A contract assembler fastens small electronic housings with M2 screws, by hand, at rows of benches. It needs a benchtop screw fastening machine that picks up loose screws and drives them to a set torque, while the operator changes the work at a second place on the same machine. Some screws are stainless, and some are no longer than their heads are wide.

The assembler runs and repairs the machines itself. Its fitters have hand tools only. A worn bit must be replaced without realigning anything, and spares should be few. The hall is dry and clean, but screws get dropped: none may reach live parts. The machine is used in two shifts. About 300 machines are needed a year.

The existing fixtures are 200 × 200 mm and are held by M4 screws on a 20 mm grid. The benches have 230 V sockets and compressed air at 0.5 to 0.6 MPa in 6 mm tube.

| Need | Target or limit |
|---|---|
| Screws | M2, ISO 7045 and ISO 7046 |
| Tightening torque | settable up to 0.3 N m |
| Working travel | 600 mm across, 400 mm front to back at each place, 100 mm vertical |
| Speed | 500 mm/s level, 250 mm/s vertical |
| Screw positions | anywhere on either fixture, 10 to 90 mm above its seat |
| Load | 10 kg at each place; 5 kg of screwing equipment on the vertical axis |
| Time per screw | 4 s at most |
| Return to a taught point | within ±0.1 mm |
| Space, with all that moves | 900 wide, 900 deep, 1,000 mm high |
| Mass | 100 kg at most |
| Mains power | 750 W at most |
| Emergency stop | controlled stop, then power off (IEC 60204-1, category 1); nothing may drop |
| Bit change | 5 minutes |

The designer's answer:

## What the work asks of the axes

Time decides the speeds. I allow 0.6 s to pick a screw, 0.54 s to travel, 1.4 s to lower, drive and lift, and 0.54 s to return: 3.1 s in all.

The load cases are a 10 kg fixture with its weight at the table's edge, 5 kg hanging in front of the vertical slide, and the bridge being pushed sideways as the head starts.

## Loading one side while the other works

| Layout | Result |
|---|---|
| Fixed fixtures, bridge moves front to back | About 24 kg moves; 95 N gives it 4 m/s². The bridge also passes over the operator's hands. |
| One wide table for both fixtures | One motor fewer, but nobody can load while it moves. |
| **Fixed bridge, two tables** | 12.7 kg moves with its load; 95 N gives it 7.5 m/s². Each table waits at the front. |

I take the third. With a table fully forward, its rear edge is 16 mm in front of the driver's body, so a fixture can be lifted straight out. The bit reaches 300 mm either side of the middle; the tables end at 285 mm. At the top of its stroke the nozzle is 101 mm above the table, and at the bottom 1 mm. The bit's tip sits 7 mm higher, so it comes down to 8 mm. It must reach about 1.2 mm into a countersunk head at 10 mm, which is 8.8 mm. Hence the tables are 16 mm thick: over 10 mm ones the bit would stop at 14 mm.

The screw presenter stands between the tables, on the bit's path. Slots in its stand set its height.

## One belt drive, used four times

A ball screw of 10 mm lead would have to turn at 3,000 rpm for 500 mm/s, where a stepper has little torque left. A 20-tooth pulley on a 3 mm belt moves 60 mm a turn and needs 500 rpm. A 1,000 line encoder, read fourfold, resolves 0.015 mm.

The four drives share the pulley, idler, clamp and size of motor. Only Z's motor differs, by its brake. The fitters stock two motors and three belt lengths.

- **Pull:** half of 1.9 N m over a 9.55 mm radius is 99 N; I count on 95 N.
- **X:** about 11 kg with 5 kg of tool gets 8.6 m/s², and reaches full speed in 15 mm.
- **Z:** 5 kg of tool and about 0.7 kg of slide weigh 56 N, which leaves 39 N to accelerate them. The 2 N m brake holds 209 N at the belt.
- **Belt:** 70 N a span keeps the slack side at 22 N under a pull of 95 N. It also loads the shaft with 140 N, so the motor is specified for 170 N. Each motor is let 6 mm into its plate, to bring the belt over the shaft.

## Rails and bridge

Each table runs on one size 20 rail with two blocks. A 100 N load at the table's far edge is 116 mm from the rail: 11.6 N m, or 580 N across the 20 mm rail, against 17.8 kN a block. A second rail would need aligning and gain little.

The X beam is a 12 mm plate on edge, 117 mm high. Under 108 N in mid-span it sags 0.006 mm (F L³/48EI, L = 671 mm). The head hangs in front of the beam and also twists it; that shift has to be taught out.

Sideways stiffness is harder to get. The columns are 15 mm plates, free for 381 mm. With both ends held square, 95 N moves the bridge 0.1 mm; with tops free to tilt, it would be 0.4 mm. Hence the gussets under the sole.

## Holding an M2 screw

A magnetic bit cannot hold stainless screws. Screws as short as their heads are wide can tumble in a blow-feed tube. Suction holds both: 0.7 bar over the nozzle's 3 mm bore gives 0.5 N, and an M2 screw weighs a few thousandths of a newton. The 4.1 mm cup takes both heads, 4.0 and 3.8 mm.

The nozzle has its own miniature rail and spring, and backs off up to 10 mm with 5 to 11 N. The whole driver floats another 10 mm, so the bit follows the screw without the Z motor forcing it. The driver motor is rated at 0.6 N m; its amplifier limits it to 0.35 N m.

The vacuum hose leaves the nozzle body by an elbow and climbs beside the driver. The elbow ends 20 mm to the right of the bit, and the presenter begins 26 mm from the left table's edge; the hose crosses its front about 30 mm above it. From a straight fitting the hose would reach 79 mm to the right, and meet the presenter over holes lower than about 24 mm.

To change the bit, the fitter unscrews the nozzle, slackens one set screw and draws the bit downward. The nozzle body stays aligned.

## Pieces for 300 machines a year

No dies pay at this volume. Flat sheets fold on a brake, and plates are milled.

| Pieces | Material | Process | What it asks of the shape |
|---|---|---|---|
| Floor, decks, console, covers | steel DC01, 1.2 to 2 mm | laser, brushing, brake, powder coat | bend reliefs; masked earth points |
| Frame, beds, beam, columns, slides, tables | aluminium 6061-T6 | milling; cross members sawn first | rounded inside corners; dowels for position |
| Electric plate | aluminium 5052-H32 | laser, tapping | left bare, to earth its units |
| Idler axle | steel C45 | turning | cross thread for the jack screw |
| Coupling, nozzle, nozzle body | stainless 303 | turning | spanner flats on nozzle and body |
| Guide bush | brass C360 | turning, reaming | 4.08 mm bore before pressing |
| Springs | spring steel | coiling | guided on shoulder screws |

Motors, rails, belts, pulleys, screwdriver motor, presenter, controls, drives and supplies are bought.

## Leads, air and a safe stop

The harness climbs inside the right column's cover and crosses to the head in a drag chain. The chain's ends are 115 mm apart in height, so the loop's radius is 57 mm: eight times the 7 mm driver cable. Dividers give each line its own slot. The tables carry no leads.

On an emergency stop, the relay closes the Z brake and tells the controller to halt. The 48 V rail drops 0.3 s later, when the brake holds the load.

The decks' edges fold down to the beds and end blocks close the tracks, so a dropped screw stays in the trough, above the electrics, once the rail's groove under each end block is plugged.

## Building and opening it

Frame, Y units and electric plate come first; then columns, decks, tables and presenter; then bridge, head, chain, console and rear panel. Y units, X unit, Z unit and electrics are each built on the bench.

With console and rear panel off, and the leads and air tubes unplugged, six screws free the electric plate and it slides out forward. The rear bridge cover opens the X motor. A Y belt costs more work: table and track cover come off first.

## Check against the brief

| Target | Verdict |
|---|---|
| M2 screws, both heads | Met by size; pick-up of the shortest to be tested |
| 0.3 N m | Met: limit 0.35 N m |
| Travel 600, 400, 100 mm | Met; bumpers stand 2 mm past X and 3 mm past Y |
| Positions, 10 to 90 mm high | Missed for long screws in high holes: one of 20 mm passes over holes of 80 mm at most; screws up to 10 mm long pass by 1 mm, from which tolerances have yet to be taken, with the hose still to be tried past tall fixtures |
| 10 kg a place, 5 kg tool | Met by calculation: 580 N against 17.8 kN on the Y rail; 49 N at 117 mm puts about 150 N on the Z block's 39 mm, against 11.4 kN |
| 500 and 250 mm/s | To be tested with the motors' real torque |
| 4 s a screw | 3.1 s planned near mid-table, about 3.7 s at the far edge, without time to settle; 10 mm of M2 thread is 25 turns, or 3,000 rpm in the 0.5 s for driving. Driving speed and longer screws must be worked out; to be tested |
| ±0.1 mm | To be tested |
| 900 × 900 × 1,000 mm | Met without the operator's guard: about 785 × 801 × 865 mm, with chain and cable arch; whether the guard fits into the 99 mm of depth left is open |
| 100 kg | Met by estimate without the operator's guard: 87 kg; the guard's mass must be checked against the 12 kg left |
| 750 W | Met: supplies of 580 W at 90% efficiency draw 645 W |
| Category 1 stop, nothing drops | Provided; to be tested |
| Loading one place while the other works | Missed until each place has its guard |
| Bit change, 5 minutes | No realignment; time to be tested |
| Two shifts | Life of belts and bit seal to be tested |
| Existing fixtures | Met: 200 mm tables, M4 at 20 mm |
| Bench's 230 V and air | Met by fit: 230 V inlet, 6 mm push-in ports, regulator for 0.1 to 0.8 MPa; the ejector's vacuum at 0.5 MPa is to be tested |
| Repair with hand tools | Open for the bit seal: it sits behind the pressed guide bush, so the nozzle body is changed whole and centred anew, unless the bush is made removable. The idlers' bearings are pressed in, so an idler is changed as a set; the other wearing parts are screwed or clipped on |
| Dropped screws | Open: gaps along the lips and beside the end blocks are 1 mm at most, but the rail's groove leaves 3 × 20.5 mm under each end block, where a countersunk screw 3 mm long might pass; it must be plugged. A screw can also lie beside a Y belt; brush strips under the track covers' edges must keep it out. Neither plugs nor brushes are in the model yet |
| 300 a year | Processes chosen for it |

The model has neither the operator's guards nor the longer Z stroke that long screws need.

The weak spots:

- Above a 90 mm high hole, 101 − 90 = 11 mm remain for the M2 screw. One 10 mm long passes by 1 mm, less tolerances; the longest, of 20 mm, does not. It needs 10 mm more Z stroke, for which the Z rail, belt and plate have to be worked out anew.
- The vacuum hose bows outward when the nozzle backs off. Its way past the presenter and tall fixtures is to be tried.
- While the driver floats, the whole tool rests on the screw and the nozzle: 49 N from a 5 kg tool, and at least 6 N from the spring. Whether soft threads bear that is to be tested; if not, a lifting spring must carry part of the tool.
- The bridge sways about 0.1 mm as X starts or stops, and must settle before Z lowers.
- A 5 kg tool tilts the 10 mm tool plate and shifts the bit's tip about 0.25 mm. Points must be taught with the tool fitted.
- If the driver's cable comes to lie on the Z cover, I estimate only 10 mm of slack at full depth. The arch must be tried there, and lengthened if it pulls.
- The troughs are not tight against liquid.
- The front is open, and moving tables and the head can crush a loading operator's hands. Before release this needs a risk assessment, and a guard at each place that holds its table still and keeps the head out while a hand is inside.

design.py (build123d, millimetres) builds the pieces and their assembly, and ends with product, the parts list, where each made piece names the folder of its shop programs. Its other words: bodies: what moves as one, the first standing still; joins: how the copies of a body hold; joints: a tree, each at 0 in the pose drawn; stops: copies that meet at the end of a range; loops: pins that close a linkage; couples: gears, screws, belts and cables; springs: their two ends; cables: drawn only; order: each copy with the way it comes from, and how far; show: about six seconds of the product at work; carries: the load of its use; yearly: how many are made in a year; spec: the ratings, loads, sizes and flows of such a product; drives: what moves each axis; tools: tool points with their payload. Part 1 of 4:

FILE: design.py
"""Benchtop screw fastening machine SC-6441-C: a fixed bridge with X and Z over two Y tables, one servo driver with vacuum pick-up."""

import math
from contextlib import contextmanager
from itertools import accumulate, product as pairs

from build123d import *


UP, DOWN, LEFT, RIGHT, FRONT, BACK = (0, 0, 1), (0, 0, -1), (-1, 0, 0), (1, 0, 0), (0, -1, 0), (0, 1, 0)
STANDING, HANGING = (Align.CENTER, Align.CENTER, Align.MIN), (Align.CENTER, Align.CENTER, Align.MAX)
CUT = Mode.SUBTRACT


def both(*sizes, about=0):
    return [about + side * size for size in sizes for side in (-1, 1)]


def grid(firsts, seconds):
    return list(pairs(firsts, seconds))


# ---- Screws and holes
CAP, BUTTON, SUNK, GRUB = "ISO4762", "ISO7380", "ISO10642", "ISO4026"
PITCH = {3: 0.5, 4: 0.7, 5: 0.8, 6: 1, 8: 1.25}
CLEARANCE = {3: 3.4, 4: 4.5, 5: 5.5, 6: 6.6, 8: 9}
CAP_HEAD = {3: 5.5, 4: 7, 5: 8.5, 6: 10, 8: 13}
CLINCH_NUT = {3: (4.2, 6.3, 1.5), 4: (5.4, 7.9, 2)}  # hole, body, height
SHOULDER_SCREWS = {6: ((5, 9.5), (3.86, 2.4), (10, 4.5)), 4: ((3, 7), (2.2, 1.5), (7, 3))}  # diameter and length of thread, neck and head
WASHERS = {"Axle washer": (6.4, 17, 3), "Slot washer": (5.3, 15, 2), "Barb gasket": (5.1, 8, 1)}  # bore, outside, thickness
LEAD_IN = 0.3
TIGHT, SLIP = -0.02, 0.05  # reamers for a pressed and a slipping dowel
DRILL_POINT = 0.3  # height of a 118 degree point, in diameters

# ---- Base. Origin: on the bench, under the middle of the deck's front crease.
BASE = Location()
BASE_HALF, DECK_Z, DECK_REAR, BEVEL = 357, 190, 660, 23
SKIN, THIN_SKIN, SEAM = 1.5, 1.2, 0.3
SLOPE, CREASE_Z, SKIRT_Z, SEAM_Y = 32, 45, 23, 28
LIP_Y = -(DECK_Z - CREASE_Z) * math.tan(math.radians(SLOPE))
PANEL = Pos(0, 0, DECK_Z) * Rot(90 - SLOPE, 0, 0)  # the console's slope; its y runs uphill
SCREEN, SCREEN_CUTOUT, SCREEN_AT = (200, 146), (192, 138), -83
BUTTONS = {-297: "Yellow", -237: "Red", -177: "Green", 177: "Green", 237: "Red"}
BUTTON_ROW, BUTTON_HOLE, STOP_X = -62, 22.3, 297
NOTCH_X, NOTCH_W, NOTCH_H, PORT_Y = 241.5, 79, 21, -80
USB_X, USB_EAR, DSUB_X, DSUB_EAR, ROCKER_X = 19, 14.5, -20.5, 12.5, 24.5
ROCKER_CUTOUT = (19.2, 13)
USB_POCKET, POWER_POCKET = (Plane((x, PORT_Y, SKIRT_Z + NOTCH_H / 2), RIGHT, FRONT).location for x in both(NOTCH_X))
FOOT_H, FLOOR_T, FLOOR_RIM = 20, 2, 24
FLOOR_Z = FOOT_H + FLOOR_T
FRAME_X, FRAME_T, FRAME_FRONT, FRAME_TOP = 320.5, 15, 16, 178
FRAME_WINDOWS = [(200, 100, 260, 90), (522, 72, 80, 50)]  # y, z, length, height
FEET = grid(both(FRAME_X), (60, 620))
FLOOR_SCREWS = grid(both(FRAME_X), (120, 270, 420, 570))
SKIRT_SCREWS, CHEEK_SCREW = grid((80, 340, 610), [35]), [(-30, 35)]
# Every earth point is masked from the paint, and has a pressed stud or nut.
FLOOR_EARTHS, LUG_T = [(250, 630), (115, 600), (295, -20), (80, 620), *grid(both(340), [270])], 0.8
CHEEK_EARTH, DECK_EARTH, SKIRT_EARTH, PANEL_EARTH = [(-5, 85)], [(20, 540)], [(200, 100)], [(230, 110)]
FLOOR_LUGS = [Pos(*at, FLOOR_Z) * Rot(0, 0, -90) for at in FLOOR_EARTHS]
CHEEK_LUG = Plane((BASE_HALF - SKIN, *CHEEK_EARTH[0]), FRONT, LEFT).location
DECK_LUG = Plane((*DECK_EARTH[0], DECK_Z - SKIN), BACK, DOWN).location
SKIRT_LUGS = [Plane((x, *SKIRT_EARTH[0]), BACK, inward).location for x, inward in zip(both(BASE_HALF - SKIN), (RIGHT, LEFT))]
PANEL_LUG = Plane((PANEL_EARTH[0][0], DECK_REAR - SKIN, PANEL_EARTH[0][1]), RIGHT, FRONT).location
CROSS_L, CROSS_H = 2 * FRAME_X - FRAME_T, 60
CROSS_TOP = DECK_Z - SKIN
FRONT_CROSS_Y, FRONT_CROSS_T, CROSS_Y, CROSS_T = 28.5, 25, (370, 478, 621), 20
CROSS_SCREW_Z, CROSS_DOWEL_Z = (136, 160), (148, 171)
CONSOLE_SCREWS, DECK_FRONT_SCREWS = grid(both(124.5, 245.5), [21.5]), grid(both(124.5, 245.5), [34.5])
DECK_SCREWS = grid(both(254, 302), [CROSS_Y[1]]) + grid(both(60, 302), [CROSS_Y[2]])
DECK_PLUGS, PLUG_HOLE = grid(both(309), [57]), 14
AIR_OUTLETS = grid(both(303), [570])
DECK_GROMMET = [(30, 457)]
REAR_SCREWS, REAR_FLANGE = grid(both(FRAME_X), (50, 110, 165)), 16  # the flange closes the deck's slots behind the tracks
FAN_AT, FAN_T, FAN_HOLES = (-80, 85), 25, grid(both(35.75), both(35.75))  # 80 mm fan
INLET_AT, INLET_CUTOUT, INLET_EAR = (275, 80), (27.5, 32), 20  # IEC 60320 C14
MAINS_X, MAINS_TIES, FLOOR_TIE = 306, (60, 290, 520), (8.4, 6)  # the mains lead is tied down to the floor
REGULATOR_AT, REGULATOR_EAR = (40, 115), 26

# ---- Electric plate and what stands on it
TRAY_SIZE, TRAY_Y, TRAY_T, TRAY_LIFT = (600, 470), 295, 6, 10
TRAY_TOP = FLOOR_Z + TRAY_LIFT + TRAY_T
TRAY_POSTS = grid((*both(288), 40), (72, 522))
PLATE_EARTH = [(FLOOR_EARTHS[1][0], 512)]
PLATE_LUG = Pos(*PLATE_EARTH[0], TRAY_TOP) * Rot(0, 0, 90)
DRIVE_HOLES = grid([9], both(64))
GEAR = {  # piece: its places, and the holes by which M4 screws hold it from above
    "PLC": ([(-195, 160)], grid(both(86), both(36))),
    "Stepper drive": ([(x, 335) for x in (35, 92, 149, 206)], DRIVE_HOLES),
    "Servo amplifier": ([(266, 335)], DRIVE_HOLES),
    "Mains filter": ([(-20, 85)], grid(both(38), [0])),
    "Air manifold": ([(-20, 505)], [(-14, -9), (14, 9)]),
    "Solenoid valve": ([(-20, 425)], grid(both(17), [0])),
    "Ejector": ([(-20, 325)], grid(both(17), [0])),
}
EAR_T = 4
SUPPLIES = {  # piece: place, size, tapped holes in its base, their thread
    "Drive supply": ((-230, 400), (124, 225, 41), grid(both(25), both(75)), 4),
    "Logic supply": ((-105, 352), (97, 129, 30), grid(both(38.5), both(42.5)), 3),
}
DIN_AT, DIN_L, DIN_H, DIN_HOLES = (170, 160), 220, 7.5, grid(both(103), [0])  # top-hat rail 35 x 7.5, IEC 60715
DIN_UNITS = {  # piece: its places along the rail, and its size
    "Safety relay": ([-84], (22.5, 80, 72)),
    "Contactor": ([-48, -1], (45, 70, 62)),
    "Inrush limiter": ([35], (22.5, 70, 58)),
    "Terminal row": ([72], (48, 50, 40)),
}
BOARD_AT, BOARD_SIZE, BOARD_T, BOARD_LIFT = (-20, 160), (140, 80), 1.6, 10
BOARD = Pos(*BOARD_AT, TRAY_TOP + BOARD_LIFT)
BOARD_HOLES = grid(both(65), both(35))
BOARD_PLUGS = {
    "supply": (-51, 31), "fan": (-38, 31), "valve": (-26, 31), "brake": (-14, 31),
    "Y1 sensor": (1, 31), "Y2 sensor": (16, 31), "X sensor": (31, 31), "Z sensor": (46, 31),
    "PLC": (-36, -31), "screen": (0, -31), "safety relay": (16, -31), "presenter": (40, -31),
}

# ---- Belt drive, the same on all four axes
# Origin: on the axis plate's face, at the idler; x runs to the motor, z leaves the plate.
PLATE_T, RIDE = 12, 27  # the axis plate, and how far above it the carriage rides
BELT_PITCH, PULLEY_TEETH, BELT_W, BELT_Z = 3, 20, 15, 4  # HTD 3M
BELT_BACK, BELT_LAND, BELT_TOOTH = 0.8, 0.4, 1.1
PITCH_R = round(BELT_PITCH * PULLEY_TEETH / (2 * math.pi), 2)
MOTOR_W, MOTOR_L, MOTOR_FLANGE, MOTOR_PILOT, MOTOR_SHAFT = 56.4, 76, 5, 38.1, 25  # NEMA 23
MOTOR_SINK, MOTOR_FLAT = 6, 22  # the motor is let into its plate, so that the belt's whole width pulls over its shaft
MOTOR_HOLES = grid(both(23.57), both(23.57))
ENCODER_L, BRAKE_L = 20, 35
PULLEY_HUB, PULLEY_L, PULLEY_RIM, PULLEY_LIFT = (15, 6), 25, 1.2, 2
PULLEY_RIM_D = 23
PULLEY_SCREWS = [Rot(0, 0, turn) * Plane((PULLEY_HUB[0] / 2, 0, PULLEY_HUB[1] / 2), BACK, RIGHT).location for turn in (0, 90)]
IDLER_Z, IDLER_L, IDLER_RIM_D, IDLER_WAIST = 2, 19, 22, 11.5
BEARING, BEARING_SEAT = (6, 13, 5), 12.99  # 686, in an M7 seat
AXLE_SHANK, AXLE_SHANK_L, AXLE_COLLAR, AXLE_SHOULDER = 10, 10.5, (18, 1.5), 8
AXLE_STUD, AXLE_TAIL, AXLE_THREAD = 6, 24, 11
AXLE_TOP, AXLE_TAP = IDLER_Z + IDLER_L - 0.2, 9.5
TENSION_TRAVEL, JACK_SCREWS = 5, {"X": 16, "Y": 45, "Z": 30}  # each belt is set to 70 N a span, and the axle's nut then to 6 N m
ANCHOR_L, ANCHOR_T, CLAMP_Z, HEEL_Z, BELT_SQUEEZE = 28, 8, 3.5, 19.5, 0.2
ANCHOR_Y = -(PITCH_R + BELT_BACK - BELT_SQUEEZE + ANCHOR_T / 2)
ANCHOR_SCREW_X, CLAMP_SCREWS = both(10), grid(both(4.5), [23])
JAW_TEETH, JAW_T, JAW_GROOVE = 6, 4, (1.7, 1.1)  # width and depth of its round grooves, which wedge the belt's teeth
JAW_L = JAW_TEETH * BELT_PITCH
JAW_GROOVE_X = [(k + 0.5) * BELT_PITCH - JAW_L / 2 for k in range(JAW_TEETH)]
FLAG_Y, FLAG_TIP, FLAG_TAIL, FLAG_Z = ANCHOR_Y - ANCHOR_T / 2 - THIN_SKIN / 2, 36, 12, (14.5, 26.7)
SENSOR_AT, SENSOR_HOLES = 34, grid(both(9.5), [0])
BUMPER = 12
RAILS = {  # rail: width, height, hole pitch, screw, counterbore depth; block: top, gap, width, length, steel length, holes along, across, thread depth
    20: ((20, 17.5, 60, 5, 8.5), (30, 4.6, 44, 77.5, 50.5, 36, 32, 6)),
    15: ((15, 15, 60, 4, 5.3), (28, 4.3, 34, 61.4, 39.4, 26, 26, 5)),
    9: ((9, 6.5, 20, 3, 3.5), (10, 2, 20, 28.9, 18.9, 10, 15, 3)),
}

# ---- Y tracks. Origin: on the bed's face, in the track's middle, at y = 0 of the base.
TRACK_X, BED_Z, Y_STROKE, TABLE_Y = 185, 165, 400, 135
TRACK_MID = TABLE_Y + Y_STROKE / 2
BED_W, BED_L = 104, 638
BED_SCREW_X, BED_FRONT_SCREW = both(45.5), 22
Y_RAIL_X, Y_RAIL_L, Y_BLOCKS = -16, 580, both(40)
Y_BELT_X, Y_IDLER, Y_SPAN = 21, 57, 522
Y_DRIVE = Pos(Y_BELT_X, Y_IDLER, 0) * Rot(0, 0, 90)
Y_SENSOR = Y_DRIVE * Pos(TABLE_Y - Y_IDLER - SENSOR_AT, FLAG_Y, 0) * Rot(0, 0, 180)
Y_LEAD_HOLE = [(40, 80)]
TRACK_W, TRACK_L, TRACK_H, TRACK_SKIRT, DECK_SLOT = 92, 617, 27, 15, 95
LIP_Z = BED_Z + 0.5  # the decks' edges are folded down to the bed; with the end blocks they keep dropped screws out of the base
TRACK_SCREWS = grid(both(25), [34])
END_BLOCK, END_BLOCK_TOP = (DECK_SLOT - 2, 12, DECK_Z + TRACK_H - SKIN - BED_Z), 76
END_BLOCK_Y, END_BLOCK_SCREW_X = TRACK_L / 2 - SKIN - END_BLOCK[1] / 2, both(31)
SADDLE_W, SADDLE_L, SADDLE_T, SADDLE_H, SADDLE_LEG, SADDLE_FOOT = 120, 86, 7, 28, 10, (44, 160)
TABLE, TABLE_T, TABLE_GRID = 200, 16, range(-80, 81, 20)  # so thick that the bit reaches into a countersunk head 10 above it
TABLE_SCREWS, TABLE_DOWELS = grid(both(55), both(32)), grid(both(55), [0])

# ---- Columns
COLUMN_X, COLUMN_T, COLUMN_Y, COLUMN_D, COLUMN_FOOT = 335.5, 15, 510, 120, 100
COLUMN_BOLTS, COLUMN_DOWELS = grid(both(47, about=COLUMN_Y), (115, 165)), grid([COLUMN_Y], (115, 165))
COLUMN_HOLE = [(470, 390)]  # it hangs by this hole while it is coated
COLUMN_COVER_Z, COLUMN_COVER_SCREW_Z = FOOT_H + FLOOR_RIM + SEAM, (197, 373, 549)
GUSSET, GUSSET_ARMS, GUSSET_T, GUSSET_R, GUSSET_Y = (75, 80), (20, 14), 16, 20, [484]
GUSSET_TOP_SCREWS, GUSSET_SIDE_SCREWS = (33, 63), (-35, -68)

# ---- Bridge. Origin: the middle of the beam's lower front edge.
BEAM_Y, BRIDGE_Z, X_STROKE, HEAD_X = 463, 559, 600, 7
BRIDGE = Pos(0, BEAM_Y, BRIDGE_Z)
BRIDGE_HALF, BRIDGE_H, BRIDGE_FRONT, BRIDGE_REAR, BRIDGE_BEVEL = 360, 118, -50, 112, 10.5
FRONT_COVER_T, REAR_SEAM_Z = 2, 104  # the front cover is held only at its ends
BEAM_HALF, BEAM_H, SOLE_REAR = BRIDGE_HALF - PLATE_T, BRIDGE_H - THIN_SKIN, BRIDGE_REAR - THIN_SKIN
X_RAIL_Z, X_RAIL_L, X_BELT_Z, X_IDLER, X_SPAN, X_CLAMP = (20, 94), 680, 54, 337.5, 657, 9
X_DRIVE = Plane((X_IDLER, 0, X_BELT_Z), LEFT, FRONT).location
SOLE_SCREWS, SOLE_DOWELS = grid(both(70, 200, 320), [PLATE_T / 2]), grid(both(280), [PLATE_T / 2])
DOWEL_TRAVEL = 2  # the beam takes the left dowel in a hole, and the right one in a slot that is so much longer than wide
COLUMN_TOP_Y, COLUMN_TOP_DOWEL = (37, 85), 61
END_SCREWS = [(6, 107), (6, 10), (22, 6), (102, 6)]  # two into the beam, two into the sole
DUCT_Y, DUCT_W = 59, 58
FRONT_COVER_SCREWS = grid(both(353), both(40.5, about=BRIDGE_H / 2))
TOP_COVER_FRONT, TOP_END_SCREWS, TOP_BEAM_SCREWS = 0.8 - RIDE, grid(both(354), (-12, 55)), grid((-200, 0, 200), [6])
REAR_END_SCREWS, REAR_SOLE_SCREWS = grid(both(354), (30, 90)), grid((-200, 0, 200), [6])
LOWER_COVER_SCREWS = grid(both(98, 230), [6])
# The carriage meets a pair of bumpers 2 past each end of its stroke, and they give 3 at full speed; the belt's clamp is free for 9.
X_BUMPER, X_LEAD_HOLE = grid([-32], (20, 88)), [(343.5, 33)]
CARRIAGE_W, CARRIAGE_T, HORN_T, HORN_Z = 68, 10, 12, (-8, 126)
CARRIAGE_FRONT = -RIDE - CARRIAGE_T
HORN_SCREW_X = both(18)
X_SENSOR_Z, IDLER_RECESS, IDLER_RECESS_Y = 47, (44, 28, 5), -3
X_SENSOR = Plane((BEAM_HALF, CARRIAGE_FRONT - THIN_SKIN / 2, X_SENSOR_Z), DOWN, LEFT).location
X_FLAG = Pos(-6.5, CARRIAGE_FRONT - THIN_SKIN / 2, X_SENSOR_Z - 20.5) * Rot(0, 0, 180)
LINK_PITCH, LINK_H, LINK_W, LINK_ROOM, LINK_SWING, LINKS = 20, 17, 48, (40, 13), 42, 30
DIVIDER_T, CHAIN_SLOTS = 1, {"tube": 7.5, "driver": 8.5, "Z motor": 6, "Z encoder": 5, "brake": 4, "Z sensor": 4}  # each line has its own slot, 1 to 1.5 wider than it is
CHAIN_LEADS = {"tube": 6, "driver": 7, "Z motor": 5, "Z encoder": 4, "brake": 3, "Z sensor": 3}  # their diameters
SLOT_ENDS = [end - DIVIDER_T - LINK_ROOM[0] / 2 for end in accumulate(width + DIVIDER_T for width in CHAIN_SLOTS.values())]
CHAIN_LANES = {name: end - width / 2 for (name, width), end in zip(CHAIN_SLOTS.items(), SLOT_ENDS)}
CHAIN_Y, CHAIN_START, CHAIN_END = 543, 90, -36  # its first pin on the bridge, its last on the head
CHAIN_ANCHOR = Pos(CHAIN_START, CHAIN_Y, BRIDGE_Z + BRIDGE_H + LINK_H / 2)
CHAIN_SCREWS = grid([20], both(8))
BRIDGE_GROMMET, BRIDGE_GROMMET_D = [(CHAIN_START + 66, CHAIN_Y - BEAM_Y)], 46
CLIP_EAR = 9  # from a cable clip's screw to its opening
CLIP_L, CLIP_OPENING, CUSHION_LIP, CUSHION_SQUEEZE = 6, 8, 1, 0.5  # a harness clamp's cushion is so much narrower than each line
CLAMP_Y = CHAIN_Y - LINK_ROOM[0] / 2 - CLIP_EAR  # the harness is clamped on the bridge's sole and at both ends of the chain
SOLE_CLAMP, COVER_CLAMP = (205, CLAMP_Y - BEAM_Y), (CHAIN_START + 35, CLAMP_Y - BEAM_Y)

# ---- Head. Origin: the middle of the Z plate's lower front edge.
HEAD_Y, HEAD_Z, Z_STROKE = 398, 451, 100
HEAD = Pos(HEAD_X, HEAD_Y, HEAD_Z)
HEAD_HALF, HEAD_FRONT, HEAD_TOP, HEAD_BEVEL, HEAD_NOTCH = 43, -77, 341, 10, (56, 32)
Z_PLATE_HALF, Z_PLATE_H, Z_FOOT_T = HEAD_HALF - SKIN, HEAD_TOP - SKIN, 8
HOOD_REAR, HOOD_LOW, HOOD_SCREWS = 182, 249, grid((-12, 22), [6])
HOOD_STAY, STAY_W, HOOD_GROMMET, HOOD_CLIP = [(-30, 329)], 12, [(17, 154)], (22, 107)
HOOD_CLAMP = (CHAIN_END + 33, CLAMP_Y - HEAD_Y)
CHAIN_TOW = HEAD * Pos(CHAIN_END, CHAIN_Y - HEAD_Y, HEAD_TOP + LINK_H / 2)
CLIP = HEAD * Pos(*HOOD_CLIP, HEAD_TOP) * Rot(0, 0, -45)
Z_COVER_SCREWS = grid([6], (45, 145, 215))
Z_RAIL_X, Z_RAIL_Z, Z_RAIL_L = -18, 131, 260
Z_BELT_X, Z_IDLER, Z_SPAN = 12, 18, 279
Z_DRIVE = Plane((Z_BELT_X, 0, Z_IDLER), UP, FRONT).location
PUSHER_BLOCK, PUSHER_X, PUSHER_Z = 216, (-40, 32), (189, 239)
Z_SENSOR = Z_DRIVE * Pos(PUSHER_BLOCK - Z_IDLER + SENSOR_AT, FLAG_Y, 0)
Z_LEAD_HOLE, Z_FOOT_SCREWS = [(-28, 314)], grid(both(25), [6])
TOP_STOP_X, TOP_STOP_Z, TOP_STOP = -34, 266, (14, 41, 24)
TOP_STOP_SCREW_Z, TOP_BUMPER_Y = both(6), -34
TOOL_BLOCK, TOOL_HALF, TOOL_SHOULDER, FLOAT = 135, 26, 110, 10
DEPTH_STOP, DEPTH_STOP_L, DEPTH_STOP_TIP = [(-35, -32)], 70, TOOL_SHOULDER - Z_STROKE  # threaded to its head: it stops the tool anywhere from 53 down to the stroke's end
FLOAT_POST, SPRING_SEAT = [(14, -32)], 149
SPRINGS = {  # wire, outside, active coils, free and fitted length
    "Driver spring": (1, 9, 15, 45, PUSHER_Z[0] - SPRING_SEAT),
    "Nozzle spring": (0.6, 5.8, 15, 40, 32),
}

# ---- Tool. Origin: on the bit's axis, at the driver's flange.
TOOL_Y, TOOL_Z = 281, 476
TOOL = Pos(HEAD_X, TOOL_Y, TOOL_Z)
DRIVER_W, DRIVER_LEVELS, DRIVER_PILOT, DRIVER_SHAFT, DRIVER_FLAT = 60, (0, 13, 132, 138), 50, 22, 15
DRIVER_HOLES = grid(both(24.75), both(24.75))  # 60 frame: 70 pitch circle
SOCKET_H, PLUG_H = 15, 58
SHELF_T, SHELF_REAR = 10, 92
SHELF_SCREW_X, SHELF_DOWEL_X, SHELF_SCREW_Y = (-12, 0, 12), both(21), HEAD_Y - RIDE - CARRIAGE_T / 2 - TOOL_Y
HUB, SLEEVE, COUPLING_TOP = (17, -24), (11, -41), -8  # diameter and lower end
COUPLING_SCREWS = [(4, -16.5, HUB[0]), (3, -34, SLEEVE[0])]  # thread, height, diameter there
SHAFT_D, BIT_SHANK, BIT_L, BIT_BLADE = 8, 4, 110, (2, 38)  # with the nozzle off and its set screw slack, the bit draws out downward through bush and seal
BRACKET_W, BRACKET_Y, BRACKET_LOW, LUG_Z = 22, (30, 38), -93, (-31, -23)
BRACKET_SCREWS, BRACKET_DOWEL, BRACKET_TOP = grid(both(7), [sum(BRACKET_Y) / 2]), [(0, sum(BRACKET_Y) / 2)], 1.5 - SHELF_T
NOZZLE_RAIL_Z, NOZZLE_RAIL_L, NOZZLE_BLOCK, RAIL_SHOULDER_TOP = -63.5, 55, -75, -45
HOLDER_Y, HOLDER_TOP, HOLDER_Z, NOZZLE_POST = (12.5, 20), -63, (-94, -85), [(0, 16.5)]
HOLDER_BORE = 11  # the nozzle body centres itself on the bit in this hole, and its nut is tightened last
BODY_D, BODY_FLATS, BODY_Z, BODY_NECK, BODY_BORE, PORT_Z = 14, 12, (-115, -79), 10, 4.5, -102
PORT_STEPS = [(5, 4), (4.2, 5.5)]  # the barb's thread and its drilled hole, with their depths
PORT, BARB_L, BARB_THREAD = Plane((BODY_FLATS / 2, 0, PORT_Z), BACK, RIGHT).location, 18, 4.5
BARB_REACH = 9  # from the elbow's seat to its upright tail, which so clears the nozzle holder
BUSH_D, BUSH_L, BUSH_BORE, SEAL_ROOM = 6.6, 6, BIT_SHANK + 0.08, 2  # once it is pressed in, the bush leaves the bit 0.05 to 0.1 of play
NOZZLE_D, NOZZLE_L, NOZZLE_COLLAR, NOZZLE_FLATS, NOZZLE_STUD, NOZZLE_BORE = 5.4, 24, (9, 3), 8, (6, 7.5), 3
NOZZLE_RELIEF, NECK_THREAD = (4.7, 1.5), (1, 8)  # diameter and width; pitch and length
NOZZLE_CUP = (4.1, 1.5)  # takes the M2 heads of ISO 7045 (4 across) and ISO 7046 (3.8)

# ---- Presenter. Origin: the middle of its lower front edge.
PRESENTER_Y, PRESENTER_Z = 258, 222
PRESENTER = Pos(0, PRESENTER_Y, PRESENTER_Z)
PRESENTER_W, PRESENTER_D, PRESENTER_H, PRESENTER_STEP, PLINTH = 118, 180, 143, (64, 72), 4
PRESENTER_SCREWS = grid(both(50), (30, 150))
CRADLE_W, CRADLE_L, CRADLE_T = 124, 206, 15
CLEAT, CLEAT_X, CLEAT_SCREW_X, CLEAT_GRUB = (34, 10, 20), -4, both(10), [(0, 14)]
CLEAT_Y = both((CRADLE_L - CLEAT[1]) / 2, about=PRESENTER_D / 2)
STAND_Y, STAND_D, STAND_T, STAND_SCREW_X = CROSS_Y[0], 90, 8, both(35)
UPRIGHT_T, UPRIGHT_H, UPRIGHT_Y, UPRIGHT_FOOT_Y = 10, 114, both(28), both(12)
PRESENTER_SETTING = (-4, 15)  # lowest and highest, from where it stands; at the highest the depth stop still passes over its lid
UPRIGHT_X = both((CRADLE_W + UPRIGHT_T) / 2)


# ======== Features that many pieces share


def spots(face, level, pattern):
    """Places on the face that looks that way and lies at that level; the pattern gives the other two coordinates, in the order x, y, z."""
    axis = [abs(c) for c in face].index(1)
    return [Plane((*p[:axis], level, *p[axis:]), BACK if axis == 0 else RIGHT, face).location for p in pattern]


def shifted(pattern, first=0, second=0):
    return [(a + first, b + second) for a, b in pattern]


def block(xs, ys, zs, mode=Mode.ADD):
    with Locations((sum(xs) / 2, sum(ys) / 2, sum(zs) / 2)):
        Box(*(abs(b - a) for a, b in (xs, ys, zs)), mode=mode)


def disc(d, z0, z1, mode=Mode.ADD):
    with Locations((0, 0, (z0 + z1) / 2)):
        Cylinder(d / 2, abs(z1 - z0), mode=mode)


def hexagon(flats, z0, z1, mode=Mode.ADD):
    with BuildSketch(Plane.XY.offset(z0)) as outline:
        RegularPolygon(flats / 2, 6, major_radius=False)
    extrude(outline.sketch, z1 - z0, mode=mode)


def turned(*outline):
    """Revolves an outline of (diameter, z) about z."""
    with BuildSketch(Plane.XZ) as half:
        Polygon(*[(d / 2, z) for d, z in outline], align=None)
    revolve(half.sketch, Axis.Z)


def bosses(places, d, height):
    with Locations(*places):
        Cylinder(d / 2, height, align=STANDING)


def holes(places, d, depth):
    with Locations(*places):
        Cylinder(d / 2, depth, align=HANGING, mode=CUT)


def cones(places, d, depth, under=0):
    with Locations(*[p * Pos(0, 0, -under) for p in places]):
        Cone(0, d / 2, depth, align=HANGING, mode=CUT)


def tapped(places, m, depth):
    """Blind threads, drilled three pitches deeper."""
    core, drilled = round(m - PITCH[m], 1), depth + 3 * PITCH[m]
    holes(places, m, depth)
    holes(places, core, drilled)
    cones(places, core, DRILL_POINT * core, drilled)


def seats(places, d, depth):
    """Bores and dowel holes with a lead-in."""
    holes(places, d, depth)
    with Locations(*places):
        Cone(d / 2, d / 2 + LEAD_IN, LEAD_IN, align=HANGING, mode=CUT)


def blind_seats(places, d, depth, further=2):
    """Holes for pressed dowels, reamed to that depth and drilled a little further."""
    seats(places, d + TIGHT, depth)
    holes(places, d - 0.2, depth + further)
    cones(places, d - 0.2, DRILL_POINT * (d - 0.2), depth + further)


def counterbored(places, m, depth):
    holes(places, CLEARANCE[m], depth)
    holes(places, CAP_HEAD[m] + 1, m)


def countersunk(places, m, depth):
    holes(places, CLEARANCE[m], depth)
    cones(places, 2.24 * m, 1.12 * m)


def folded(plane, corners, t):
    """The section of a bent sheet: its outside runs anticlockwise through the corners, and each bend's inside radius is t."""
    points = [Vector(c) for c in corners]
    inward = [(b - a).normalized().rotate(Axis.Z, 90) for a, b in zip(points, points[1:])]
    inner = [p + (a + b) * (t / (1 + a.dot(b))) for p, a, b in zip(points, inward[:1] + inward, inward + inward[-1:])]
    with BuildSketch(plane) as section:
        Polygon(*[(p.X, p.Y) for p in points + inner[::-1]], align=None)
        for bends, radius in ((inner[1:-1], t), (points[1:-1], 2 * t)):
            fillet([section.vertices().sort_by_distance(p)[0] for p in bends], radius)
    return section.sketch


def rail_holes(size, length):
    pitch = RAILS[size][0][2]
    count = int((length - 12) // pitch) + 1
    return [(k - (count - 1) / 2) * pitch for k in range(count)]


def block_holes(size):
    """The carriage block's holes: across the rail, along it."""
    along, across = RAILS[size][1][5:7]
    return grid(both(across / 2), both(along / 2))


def groove_depth(size):
    return RAILS[size][1][0] - RIDE


def drive_seats(drive, span, reach, edge=FRONT):
    """In an axis plate: the motor's recess, open to that edge, with pilot bore and threads; the idler's slot; the jack screw's hole."""
    floor = drive * Pos(span, 0, MOTOR_SINK - PLATE_T)
    with BuildSketch(Plane(floor)) as recess:
        with Locations(Vector(edge) * 5):
            RectangleRounded(*(MOTOR_W + 1 + 10 * abs(c) for c in edge[:2]), 4.5)
    extrude(recess.sketch, -MOTOR_SINK, mode=CUT)
    motor = floor * Rot(180, 0, 0)
    seats([motor], MOTOR_PILOT + 0.1, PLATE_T)
    holes([motor * Pos(p) for p in MOTOR_HOLES], 4, PLATE_T)
    with BuildSketch(Plane(drive)) as slot:
        SlotCenterToCenter(TENSION_TRAVEL, AXLE_SHANK + 0.2)
    extrude(slot.sketch, -PLATE_T, mode=CUT)
    holes([drive * p for p in spots(LEFT, -reach, [(0, -PLATE_T / 2)])], CLEARANCE[4], reach)


# ======== Base frame


def make_floor():
    half = BASE_HALF - SKIN
    with BuildPart() as floor:
        rim = [(-half, FLOOR_RIM), (-half, 0), (half, 0), (half, FLOOR_RIM)]
        extrude(folded(Plane.XZ.offset(-PORT_Y), rim, FLOOR_T), DECK_REAR - SKIN - SEAM - PORT_Y, dir=BACK)
        for pattern, d in ((FEET, CLEARANCE[8]), (FLOOR_SCREWS, CLEARANCE[5]), (TRAY_POSTS, CLEARANCE[4]), (FLOOR_EARTHS, CLINCH_NUT[4][0])):
            holes(spots(DOWN, 0, pattern), d, FLOOR_T)
        holes(spots(RIGHT, half, shifted(SKIRT_SCREWS + CHEEK_SCREW, 0, -FOOT_H)), CLINCH_NUT[4][0], 2 * half)
        with BuildSketch():  # cooling air comes in under the console
            with GridLocations(12, 0, 25, 1):
                SlotOverall(60, 5, rotation=90)
            with Locations(*grid(both(FLOOR_TIE[1] / 2, about=MAINS_X), MAINS_TIES)):  # eyes for the ties
                Rectangle(3, 5)
        extrude(amount=FLOOR_T, mode=CUT)
    return floor.part


def make_frame_side():
    face = FRAME_T / 2
    with BuildPart() as side:
        block(both(face), (FRAME_FRONT, DECK_REAR - SKIN), (FLOOR_Z, FRAME_TOP))
        with BuildSketch(Plane.YZ):
            for y, z, length, height in FRAME_WINDOWS:
                with Locations((y, z)):
                    RectangleRounded(length, height, 12)
        extrude(amount=face, both=True, mode=CUT)
        holes(spots(RIGHT, face, grid((FRONT_CROSS_Y, *CROSS_Y), CROSS_SCREW_Z)), CLEARANCE[6], FRAME_T)
        seats(spots(RIGHT, face, grid((FRONT_CROSS_Y, *CROSS_Y), CROSS_DOWEL_Z)), 6 + SLIP, FRAME_T)
        holes(spots(RIGHT, face, COLUMN_BOLTS), 8, FRAME_T)
        seats(spots(RIGHT, face, COLUMN_DOWELS), 6 + TIGHT, FRAME_T)
        tapped(spots(DOWN, FLOOR_Z, [(0, y) for x, y in FEET if x > 0]), 8, 23.5)
        tapped(spots(DOWN, FLOOR_Z, [(0, y) for x, y in FLOOR_SCREWS if x > 0]), 5, 12)
        tapped(spots(BACK, DECK_REAR - SKIN, [(0, z) for x, z in REAR_SCREWS if x > 0]), 4, 8)
    return side.part


def cross_member(thickness, bed_screw_y, threads):
    """A bar across the frame, notched for both Y beds; the deck lies on its top, at z = 0."""
    with BuildPart() as bar:
        block(both(CROSS_L / 2), both(thickness / 2), (-CROSS_H, 0))
        for x in both(TRACK_X):
            block(both(BED_W / 2 + 0.1, about=x), both(thickness), (BED_Z - PLATE_T - CROSS_TOP, 0), CUT)
            tapped(spots(UP, BED_Z - PLATE_T - CROSS_TOP, shifted(grid(BED_SCREW_X, [bed_screw_y]), x)), 5, 10)
        for pattern, m in threads:
            tapped(spots(UP, 0, pattern), m, 2 * m + 1)
        for face in (LEFT, RIGHT):
            tapped(spots(face, face[0] * CROSS_L / 2, [(0, z - CROSS_TOP) for z in CROSS_SCREW_Z]), 6, 17)
            blind_seats(spots(face, face[0] * CROSS_L / 2, [(0, z - CROSS_TOP) for z in CROSS_DOWEL_Z]), 6, 13, 0.5)
    return bar.part


def make_front_cross_member():
    return cross_member(FRONT_CROSS_T, BED_FRONT_SCREW - FRONT_CROSS_Y, [(shifted(CONSOLE_SCREWS + DECK_FRONT_SCREWS, 0, -FRONT_CROSS_Y), 4)])


def make_cross_member():
    return cross_member(CROSS_T, 0, [(grid(sorted({x for x, y in DECK_SCREWS}), [0]), 4), (grid(STAND_SCREW_X, [0]), 6)])


def make_electric_plate():
    with BuildPart() as plate:
        with BuildSketch():
            with Locations((0, TRAY_Y)):
                RectangleRounded(*TRAY_SIZE, 5)
        extrude(amount=-TRAY_T)
        holes(spots(UP, 0, TRAY_POSTS), CLEARANCE[4], TRAY_T)
        for at, size, pattern, m in SUPPLIES.values():
            holes(spots(UP, 0, shifted(pattern, *at)), CLEARANCE[m], TRAY_T)
        for units, pattern in (*GEAR.values(), ([DIN_AT], DIN_HOLES)):
            holes(spots(UP, 0, [p for at in units for p in shifted(pattern, *at)]), 4, TRAY_T)
        holes(spots(UP, 0, shifted(BOARD_HOLES, *BOARD_AT)), 3, TRAY_T)
        holes(spots(UP, 0, PLATE_EARTH), 4, TRAY_T)
    return plate.part


# ======== Skins of the base


def deck_cuts():
    for x in both(TRACK_X):  # the lips end before the rear panel's flange
        block(both(DECK_SLOT / 2 + 2 * SKIN + 0.5, about=x), (TRACK_MID + TRACK_L / 2, DECK_REAR), (BED_Z, DECK_Z), CUT)
    for pattern, d in ((DECK_FRONT_SCREWS + DECK_SCREWS, CLEARANCE[4]), (grid(STAND_SCREW_X, [STAND_Y]), CLEARANCE[6]), (DECK_PLUGS, PLUG_HOLE), (AIR_OUTLETS, 10.3), (DECK_GROMMET, 10), (DECK_EARTH, 4)):
        holes(spots(UP, DECK_Z, pattern), d, SKIN)


def make_middle_deck():
    half = TRACK_X - DECK_SLOT / 2
    with BuildPart() as deck:
        section = [(half, LIP_Z), (half, DECK_Z), (-half, DECK_Z), (-half, LIP_Z)]
        extrude(folded(Plane.XZ.offset(-SEAM_Y), section, SKIN), DECK_REAR - SEAM_Y, dir=BACK)
        deck_cuts()
    return deck.part


def make_right_deck():
    """From the track over the bevel and down the side; the column stands in its notch."""
    edge = TRACK_X + DECK_SLOT / 2
    with BuildPart() as deck:
        section = [(BASE_HALF, SKIRT_Z), (BASE_HALF, DECK_Z - BEVEL), (BASE_HALF - BEVEL, DECK_Z), (edge, DECK_Z), (edge, LIP_Z)]
        extrude(folded(Plane.XZ.offset(-SEAM_Y), section, SKIN), DECK_REAR - SEAM_Y, dir=BACK)
        block((COLUMN_X - COLUMN_T / 2 - 0.5, BASE_HALF), both(COLUMN_D / 2 + 0.5, about=COLUMN_Y), (0, DECK_Z), CUT)
        deck_cuts()
        holes(spots(RIGHT, BASE_HALF, SKIRT_SCREWS), 5, SKIN)
        holes(spots(RIGHT, BASE_HALF, SKIRT_EARTH), 4, SKIN)
    return deck.part


def make_left_deck():
    return mirror(make_right_deck(), Plane.YZ)


def make_console():
    top_half, shoulder = BASE_HALF - BEVEL - 1.2, BEVEL / math.cos(math.radians(SLOPE))
    slope_l = math.hypot(LIP_Y, DECK_Z - CREASE_Z)
    with BuildPart() as console:
        extrude(folded(Plane.YZ, [(SEAM_Y - SEAM, DECK_Z), (0, DECK_Z), (LIP_Y, CREASE_Z), (LIP_Y, SKIRT_Z)], SKIN), BASE_HALF, both=True)
        with BuildSketch(Plane(PANEL)):
            Polygon((top_half, 5), (top_half, -2), (BASE_HALF - BEVEL + 1.5, -2), (BASE_HALF, -shoulder), (BASE_HALF + 1, -shoulder), (BASE_HALF + 1, 5), align=None)
            with Locations((NOTCH_X, -slope_l)):  # the notches run right through the lower bend
                Rectangle(NOTCH_W, 3)
            mirror(about=Plane.YZ)
            with Locations((0, SCREEN_AT)):
                RectangleRounded(*SCREEN_CUTOUT, 1)
            with Locations(*grid((*BUTTONS, STOP_X), [BUTTON_ROW])):
                Circle(BUTTON_HOLE / 2)
        extrude(amount=3 * SKIN, both=True, mode=CUT)
        for hand in both(1):
            block((hand * top_half, hand * (BASE_HALF + 1)), (0, SEAM_Y), both(3, about=DECK_Z), CUT)
            block(both(NOTCH_W / 2, about=hand * NOTCH_X), both(3, about=LIP_Y), (0, CREASE_Z - 0.5), CUT)
        holes(spots(UP, DECK_Z, CONSOLE_SCREWS), CLEARANCE[4], SKIN)
    return console.part


def plain_cheek():
    """Closes the console's end, and is welded behind its edge."""
    lean, inside = math.tan(math.radians(SLOPE)), SKIN / math.cos(math.radians(SLOPE))
    flange, run = BEVEL * math.sqrt(2), lean / math.sqrt(2)
    with BuildPart() as cheek:
        section = [(BASE_HALF, SKIRT_Z), (BASE_HALF, DECK_Z - BEVEL), (BASE_HALF - BEVEL, DECK_Z)]
        extrude(folded(Plane.XZ.offset(-LIP_Y - SKIN), section, SKIN), SEAM_Y - SEAM - LIP_Y - SKIN, dir=BACK)
        split(bisect_by=Plane(PANEL).offset(-SKIN), keep=Keep.BOTTOM)
        fillet(cheek.edges().filter_by(Axis.X).sort_by_distance((BASE_HALF, LIP_Y, CREASE_Z))[0], 2 * SKIN)
        with BuildSketch(Plane((BASE_HALF - BEVEL, inside, DECK_Z), (1, 0, -1), (1, 0, 1))):  # the bevel's edge, square to the sheet, and the bend's relief
            Polygon((-1, run + 0.1), (flange - 2, 0.1 - run * (flange - 2)), (flange + 2, 0.1 - run * (flange - 2)), (flange + 2, -30), (-1, -30), align=None)
        relief = extrude(amount=4, both=True, mode=Mode.PRIVATE)
        add(split(relief, Plane.XY.offset(DECK_Z - BEVEL - 2), mode=Mode.PRIVATE), mode=CUT)
        holes(spots(RIGHT, BASE_HALF, CHEEK_SCREW), 5, SKIN)
    return cheek.part


def make_right_cheek():
    with BuildPart() as cheek:
        add(plain_cheek())
        holes(spots(RIGHT, BASE_HALF, CHEEK_EARTH), 4, SKIN)  # for the earth stud
    return cheek.part


def make_left_cheek():
    return mirror(plain_cheek(), Plane.YZ)


def port_pocket(windows, screw_x):
    """Stands behind a notch of the console's lip. Its face lies on z = 0."""
    half, depth = NOTCH_W / 2 + SKIN, PORT_Y - LIP_Y - SKIN
    with BuildPart() as pocket:
        extrude(folded(Plane.XZ, [(-half, depth), (-half, -SKIN), (half, -SKIN), (half, depth)], SKIN), NOTCH_H / 2, both=True)
        for x, (width, height) in windows:
            block(both(width / 2, about=x), both(height / 2), (-SKIN, 0), CUT)
        holes(spots(UP, 0, grid(screw_x, [0])), CLEARANCE[3], SKIN)
    return pocket.part


def make_usb_pocket():
    return port_pocket([(x, (16, 8)) for x in both(USB_X)], both(USB_X - USB_EAR, USB_X + USB_EAR))


def make_power_pocket():
    return port_pocket([(DSUB_X, (18, 9.5)), (ROCKER_X, ROCKER_CUTOUT)], both(DSUB_EAR, about=DSUB_X))


def make_rear_panel():
    half, top, flange_half = BASE_HALF - SKIN - 0.5, CROSS_TOP - SEAM, CROSS_L / 2
    with BuildPart() as panel:
        extrude(folded(Plane.YZ, [(0, FOOT_H), (0, top), (-REAR_FLANGE, top)], SKIN), flange_half, both=True)
        with BuildSketch(Plane.XZ) as wings:
            with Locations((0, FOOT_H)):
                Rectangle(2 * half, top - 4 - FOOT_H, align=(Align.CENTER, Align.MIN))
            chamfer(wings.vertices().group_by(Axis.Y)[-1], BEVEL - 4)
        extrude(amount=SKIN)
        with BuildSketch(Plane.XZ):
            with Locations(INLET_AT):
                RectangleRounded(*INLET_CUTOUT, 1)
            for x in range(-32, 33, 8):  # the fan's grille
                with Locations((FAN_AT[0] + x, FAN_AT[1])):
                    SlotOverall(round(2 * math.sqrt(37**2 - x**2)), 5, rotation=90)
        extrude(amount=SKIN, mode=CUT)
        holes(spots(BACK, 0, REAR_SCREWS + shifted(FAN_HOLES, *FAN_AT) + shifted(grid(both(REGULATOR_EAR), [0]), *REGULATOR_AT)), CLEARANCE[4], SKIN)
        holes(spots(BACK, 0, shifted(grid(both(INLET_EAR), [0]), *INLET_AT)), CLINCH_NUT[3][0], SKIN)
        holes(spots(BACK, 0, [REGULATOR_AT]), 15, SKIN)
        holes(spots(BACK, 0, PANEL_EARTH), 4, SKIN)
    return panel.part


# ======== Pieces of the belt drives


def axle_outlines():
    """The journal from the top down, and the stud and shank from the tip up, each as far as the collar's rim."""
    bore, (collar, collar_t) = BEARING[0], AXLE_COLLAR
    journal = [(bore - 0.6, AXLE_TOP), (bore, AXLE_TOP - 0.6), (bore, IDLER_Z), (AXLE_SHOULDER, IDLER_Z), (AXLE_SHOULDER, collar_t), (collar, collar_t)]
    stud = [(AXLE_STUD - 1.4, -AXLE_TAIL), (AXLE_STUD, 0.7 - AXLE_TAIL), (AXLE_STUD, -AXLE_SHANK_L)]
    shank = [(AXLE_SHANK - 1, -AXLE_SHANK_L), (AXLE_SHANK, 0.5 - AXLE_SHANK_L), (AXLE_SHANK, 0), (collar, 0)]
    return journal, stud + shank


def make_idler_axle():
    """The jack screw draws it along its slot by the cross thread, which leaves twice the stud's section; a nut behind the plate locks it."""
    journal, shank = axle_outlines()
    with BuildPart() as axle:
        turned((0, -AXLE_TAIL), *shank, *journal[::-1], (0, AXLE_TOP))
        tapped(spots(UP, AXLE_TOP, [(0, 0)]), 4, AXLE_TAP)
        holes(spots(LEFT, -AXLE_SHANK, [(0, -PLATE_T / 2)]), 4, 2 * AXLE_SHANK)
    return axle.part


def make_belt_anchor():
    half = ANCHOR_T / 2
    with BuildPart() as anchor:
        block(both(ANCHOR_L / 2), both(half), (CLAMP_Z, RIDE))
        block(both(JAW_L / 2), (half, half + BELT_BACK + BELT_LAND - BELT_SQUEEZE), (HEEL_Z, RIDE))  # the jaw meets this heel once the belt is squeezed
        holes(spots(FRONT, -half, CLAMP_SCREWS), CLEARANCE[3], 2 * ANCHOR_T)
        tapped(spots(UP, RIDE, grid(ANCHOR_SCREW_X, [0])), 4, 10.5)
    return anchor.part


def make_belt_jaw():
    width, depth = JAW_GROOVE
    with BuildPart() as groove:  # it runs down from its round end at the belt's edge
        with BuildSketch() as section:
            SlotOverall(2 * depth, width, rotation=90)
        extrude(amount=-RIDE)
        revolve(split(section.sketch, Plane.YZ, mode=Mode.PRIVATE), Axis((0, 0, 0), FRONT), 180)
    with BuildPart() as jaw:
        block(both(JAW_L / 2), (0, JAW_T), (CLAMP_Z, RIDE - 0.5))
        with Locations(*[(x, 0, BELT_Z + BELT_W) for x in JAW_GROOVE_X]):
            add(groove.part, mode=CUT)
        holes(spots(FRONT, 0, CLAMP_SCREWS), 3, JAW_T)
    return jaw.part


def make_flag():
    with BuildPart() as flag:
        block((-FLAG_TIP, FLAG_TAIL), both(THIN_SKIN / 2), FLAG_Z)
        fillet(flag.edges().filter_by(Axis.Y), 1.5)
        holes(spots(FRONT, -THIN_SKIN / 2, CLAMP_SCREWS), CLEARANCE[3], THIN_SKIN)
    return flag.part


# ======== Y tracks


def make_y_bed():
    with BuildPart() as bed:
        length = both(BED_L / 2, about=TRACK_MID)
        block(both(BED_W / 2), length, (-PLATE_T, 0))
        block((Y_RAIL_X - 10, Y_RAIL_X + 10.5), length, (-groove_depth(20), 0), CUT)  # the size 20 rail lies against the left shoulder
        holes(spots(UP, 0, shifted(grid([Y_RAIL_X], rail_holes(20, Y_RAIL_L)), 0, TRACK_MID)), 5, PLATE_T)
        drive_seats(Y_DRIVE, Y_SPAN, Y_IDLER - length[0])
        counterbored(spots(UP, 0, grid(BED_SCREW_X, (BED_FRONT_SCREW, *CROSS_Y))), 5, PLATE_T)
        holes(spots(UP, 0, Y_LEAD_HOLE), CLEARANCE[5], PLATE_T)
        counterbored(spots(DOWN, -PLATE_T, grid(END_BLOCK_SCREW_X, both(END_BLOCK_Y, about=TRACK_MID))), 4, PLATE_T)
        holes([Y_SENSOR * Pos(p) for p in SENSOR_HOLES], 3, PLATE_T)
    return bed.part


def make_end_block():
    width, thickness, height = END_BLOCK
    with BuildPart() as end:
        with BuildSketch(Plane.XZ):
            right = [(width / 2, 0), (width / 2, CROSS_TOP - BED_Z), (END_BLOCK_TOP / 2, height)]
            Polygon(*right, *[(-x, z) for x, z in right[::-1]], align=None)
        extrude(amount=thickness / 2, both=True)
        block(both(width), both(SKIN, about=-thickness / 2), both(SKIN, about=height), CUT)  # clears the cover's bend
        holes(spots(FRONT, -thickness / 2, TRACK_SCREWS + [(x, RIDE + SADDLE_T / 2) for x in both(Y_RAIL_X)]), 4, thickness)
        tapped(spots(DOWN, 0, grid(END_BLOCK_SCREW_X, [0])), 4, 10)
    return end.part


def y_block_screws():
    return [p for y in Y_BLOCKS for p in shifted(block_holes(20), Y_RAIL_X, y)]


def y_anchor_screws():
    return grid([Y_BELT_X - ANCHOR_Y], ANCHOR_SCREW_X)


def make_saddle():
    with BuildPart() as saddle:
        with BuildSketch() as outline:
            Rectangle(SADDLE_W, SADDLE_L)
            with Locations((Y_RAIL_X, 0)):
                Rectangle(*SADDLE_FOOT)
            fillet([v for v in outline.vertices() if abs(v.X) < SADDLE_W / 2 and abs(v.Y) < SADDLE_L / 2 + 1], 9)
        extrude(amount=SADDLE_T)
        for hand in both(1):
            block((hand * SADDLE_W / 2, hand * (SADDLE_W / 2 - SADDLE_LEG)), both(SADDLE_L / 2), (0, SADDLE_H))
        holes(spots(UP, SADDLE_T, y_block_screws()), CLEARANCE[5], SADDLE_T)
        holes(spots(UP, SADDLE_T, y_anchor_screws()), CLEARANCE[4], SADDLE_T)
        tapped(spots(UP, SADDLE_H, TABLE_SCREWS), 5, 12)
        blind_seats(spots(UP, SADDLE_H, TABLE_DOWELS), 4, 8)
    return saddle.part


def make_table():
    with BuildPart() as table:
        Box(TABLE, TABLE, TABLE_T, align=STANDING)
        fillet(table.edges().filter_by(Axis.Z), 3)
        holes(spots(UP, TABLE_T, grid(TABLE_GRID, TABLE_GRID)), 4, TABLE_T)
        countersunk(spots(UP, TABLE_T, TABLE_SCREWS), 5, TABLE_T)
        seats(spots(DOWN, 0, TABLE_DOWELS), 4 + SLIP, TABLE_T)
    return table.part

def make_track_cover():
    """Its top lies on z = 0. The corners are cut back past the bends."""
    half_w, half_l, relief = TRACK_W / 2, TRACK_L / 2, 2 * SKIN + 0.5
    with BuildPart() as cover:
        extrude(folded(Plane.XZ, [(half_w, -TRACK_SKIRT), (half_w, 0), (-half_w, 0), (-half_w, -TRACK_SKIRT)], SKIN), half_l - relief, both=True)
        extrude(folded(Plane.YZ, [(half_l, 0.5 - TRACK_H), (half_l, 0), (-half_l, 0), (-half_l, 0.5 - TRACK_H)], SKIN), half_w - relief, both=True)
        holes(spots(BACK, half_l, shifted(TRACK_SCREWS, 0, BED_Z - DECK_Z - TRACK_H)), 5, TRACK_L)
    return cover.part


# ======== Columns and bridge


def make_column():
    face, edges = COLUMN_T / 2, both(COLUMN_D / 2 - THIN_SKIN, about=COLUMN_Y)
    with BuildPart() as column:
        block(both(face), edges, (COLUMN_FOOT, BRIDGE_Z))
        holes(spots(RIGHT, face, COLUMN_BOLTS), CLEARANCE[8], COLUMN_T)
        holes(spots(RIGHT, face, COLUMN_HOLE), CLEARANCE[4], COLUMN_T)
        seats(spots(RIGHT, face, COLUMN_DOWELS), 6 + SLIP, COLUMN_T)
        holes(spots(RIGHT, face, grid([CROSS_Y[1]], CROSS_SCREW_Z)), CAP_HEAD[6] + 2, COLUMN_T)  # room for the heads of the cross member's screws
        holes(spots(RIGHT, face, shifted(grid(GUSSET_Y, GUSSET_SIDE_SCREWS), 0, BRIDGE_Z)), CLEARANCE[5], COLUMN_T)
        tapped(spots(UP, BRIDGE_Z, [(0, BEAM_Y + y) for y in COLUMN_TOP_Y]), 6, 15)
        blind_seats(spots(UP, BRIDGE_Z, [(0, BEAM_Y + COLUMN_TOP_DOWEL)]), 6, 12)
        for way, y in zip((FRONT, BACK), edges):
            tapped(spots(way, y, grid([0], COLUMN_COVER_SCREW_Z)), 4, 8)
    return column.part


def make_column_cover():
    """Leaves a duct for the harness outside the column."""
    half, outside, inside = COLUMN_D / 2, BASE_HALF - COLUMN_X, -COLUMN_T / 2
    with BuildPart() as cover:
        section = folded(Plane.XY.offset(COLUMN_COVER_Z), [(inside, -half), (outside, -half), (outside, half), (inside, half)], THIN_SKIN)
        extrude(section, BRIDGE_Z - SEAM - COLUMN_COVER_Z, dir=UP)
        holes(spots(BACK, half, grid([0], COLUMN_COVER_SCREW_Z)), CLEARANCE[4], COLUMN_D)
    return cover.part


def make_gusset():
    (width, height), (arm, leg) = GUSSET, GUSSET_ARMS
    with BuildPart() as gusset:
        with BuildSketch(Plane.XZ) as outline:
            Polygon((0, 0), (0, -height), (leg, -height), (leg, -arm), (width, -arm), (width, 0), align=None)
            fillet(outline.vertices().sort_by_distance((leg, -arm))[0], GUSSET_R)
            fillet([outline.vertices().sort_by_distance(tip)[0] for tip in ((leg, -height), (width, -arm))], 3)
        extrude(amount=GUSSET_T / 2, both=True)
        tapped(spots(UP, 0, grid(GUSSET_TOP_SCREWS, [0])), 5, 10)
        holes(spots(LEFT, 0, grid([0], GUSSET_SIDE_SCREWS)), 5, 2 * leg)
    return gusset.part


def make_beam():
    with BuildPart() as beam:
        block(both(BEAM_HALF), (0, PLATE_T), (0, BEAM_H))
        for z in X_RAIL_Z:  # the size 15 rails lie on the lower shoulders
            block(both(BEAM_HALF), (0, groove_depth(15)), (z - 7.5, z + 8), CUT)
        holes(spots(FRONT, 0, grid(rail_holes(15, X_RAIL_L), X_RAIL_Z)), 4, PLATE_T)
        drive_seats(X_DRIVE, X_SPAN, BEAM_HALF - X_IDLER, RIGHT)
        counterbored(spots(FRONT, 0, SOLE_SCREWS), 5, PLATE_T)
        seats(spots(BACK, PLATE_T, SOLE_DOWELS[:1]), 6 + SLIP, PLATE_T)
        with BuildSketch(Plane.XZ):  # this dowel only levels the beam; the slot's broken edge leads it in
            with Locations(SOLE_DOWELS[1]):
                SlotCenterToCenter(DOWEL_TRAVEL, 6 + SLIP)
        extrude(amount=-PLATE_T, mode=CUT)
        holes(spots(FRONT, 0, X_LEAD_HOLE), CLEARANCE[5], PLATE_T)
        tapped(spots(UP, BEAM_H, TOP_BEAM_SCREWS) + spots(DOWN, 0, LOWER_COVER_SCREWS), 4, 8)
        for face in (LEFT, RIGHT):
            tapped(spots(face, face[0] * BEAM_HALF, END_SCREWS[:2]), 5, 11)
    return beam.part


def gusset_screws():
    """Where the gussets hang from the sole."""
    return grid(both(*(COLUMN_X - COLUMN_T / 2 - x for x in GUSSET_TOP_SCREWS)), [y - BEAM_Y for y in GUSSET_Y])


def make_sole():
    with BuildPart() as sole:
        block(both(BEAM_HALF), (PLATE_T, SOLE_REAR), (0, PLATE_T))
        with BuildSketch():  # the harness goes down into the right column's duct
            with Locations((BRIDGE_HALF, DUCT_Y)):
                RectangleRounded(2 * PLATE_T + 14, DUCT_W, 6.5)
        extrude(amount=PLATE_T, mode=CUT)
        holes(spots(UP, PLATE_T, grid(both(COLUMN_X), COLUMN_TOP_Y)), CLEARANCE[6], PLATE_T)
        seats(spots(DOWN, 0, grid(both(COLUMN_X), [COLUMN_TOP_DOWEL])), 6 + SLIP, PLATE_T)
        holes(spots(UP, PLATE_T, gusset_screws()), CLEARANCE[5], PLATE_T)
        tapped(spots(FRONT, PLATE_T, SOLE_SCREWS), 5, 11)
        blind_seats(spots(FRONT, PLATE_T, SOLE_DOWELS), 6, 12)
        tapped(spots(BACK, SOLE_REAR, REAR_SOLE_SCREWS), 4, 8)
        tapped(spots(UP, PLATE_T, [SOLE_CLAMP]), 3, 6)
        for face in (LEFT, RIGHT):
            tapped(spots(face, face[0] * BEAM_HALF, END_SCREWS[2:]), 5, 11)
    return sole.part


def bridge_end(hand):
    """An end plate of the bridge, its inner face on x = 0."""
    front, bevel, inner, outward = BRIDGE_FRONT + FRONT_COVER_T, BRIDGE_BEVEL + 1.7, hand * BEAM_HALF, (hand, 0, 0)

    def own(pattern):
        return [(x - inner, other) for x, other in pattern if x * hand > 0]

    with BuildPart() as end:
        with BuildSketch(Plane.YZ) as outline:
            nose = [(front + bevel - THIN_SKIN, BEAM_H), (front, BRIDGE_H - bevel), (front, bevel), (front + bevel, 0)]
            Polygon((SOLE_REAR, 0), (SOLE_REAR, BEAM_H), *nose, align=None)
            fillet(outline.vertices().sort_by_distance((SOLE_REAR, BEAM_H))[0], 2)
        extrude(amount=PLATE_T, dir=outward)
        counterbored(spots(outward, hand * PLATE_T, END_SCREWS), 5, PLATE_T)
        holes(spots(outward, hand * PLATE_T, X_BUMPER), 4, PLATE_T)
        tapped(spots(FRONT, front, own(FRONT_COVER_SCREWS)) + spots(UP, BEAM_H, own(TOP_END_SCREWS)) + spots(BACK, SOLE_REAR, own(REAR_END_SCREWS)), 4, 8)
    return end.part


def make_left_end():
    return bridge_end(-1)


def make_right_end():
    with BuildPart() as end:
        add(bridge_end(1))
        holes([Pos(-BEAM_HALF, 0, 0) * X_SENSOR * Pos(p) for p in SENSOR_HOLES], 3, PLATE_T)
        holes(spots(LEFT, 0, [(PLATE_T / 2, X_BELT_Z)]), CAP_HEAD[4] + 2, PLATE_T)  # the key reaches the jack screw
        with BuildSketch(Plane.YZ):  # the harness bends in this recess
            with Locations((DUCT_Y, 0)):
                RectangleRounded(DUCT_W, 90, 7)
        extrude(amount=7, mode=CUT)
        with BuildSketch(Plane.YZ):  # room for the X idler over its whole slot
            with Locations((IDLER_RECESS_Y, X_BELT_Z)):
                RectangleRounded(*IDLER_RECESS[:2], 7)
        extrude(amount=IDLER_RECESS[2], mode=CUT)
    return end.part


def make_front_cover():
    with BuildPart() as cover:
        section = [(BRIDGE_BEVEL, BRIDGE_H), (0, BRIDGE_H - BRIDGE_BEVEL), (0, BRIDGE_BEVEL), (BRIDGE_BEVEL, 0)]
        extrude(folded(Plane.YZ, section, FRONT_COVER_T), BRIDGE_HALF, both=True)
        holes(spots(FRONT, 0, FRONT_COVER_SCREWS), CLEARANCE[4], FRONT_COVER_T)
    return cover.part


def make_top_cover():
    with BuildPart() as cover:
        extrude(folded(Plane.YZ, [(BRIDGE_REAR, REAR_SEAM_Z), (BRIDGE_REAR, BRIDGE_H), (TOP_COVER_FRONT, BRIDGE_H)], THIN_SKIN), BRIDGE_HALF, both=True)
        holes(spots(UP, BRIDGE_H, TOP_END_SCREWS + TOP_BEAM_SCREWS), 5, THIN_SKIN)
        holes(spots(UP, BRIDGE_H, top_cover_nuts()), CLINCH_NUT[3][0], THIN_SKIN)
        holes(spots(UP, BRIDGE_H, BRIDGE_GROMMET), BRIDGE_GROMMET_D, THIN_SKIN)
    return cover.part
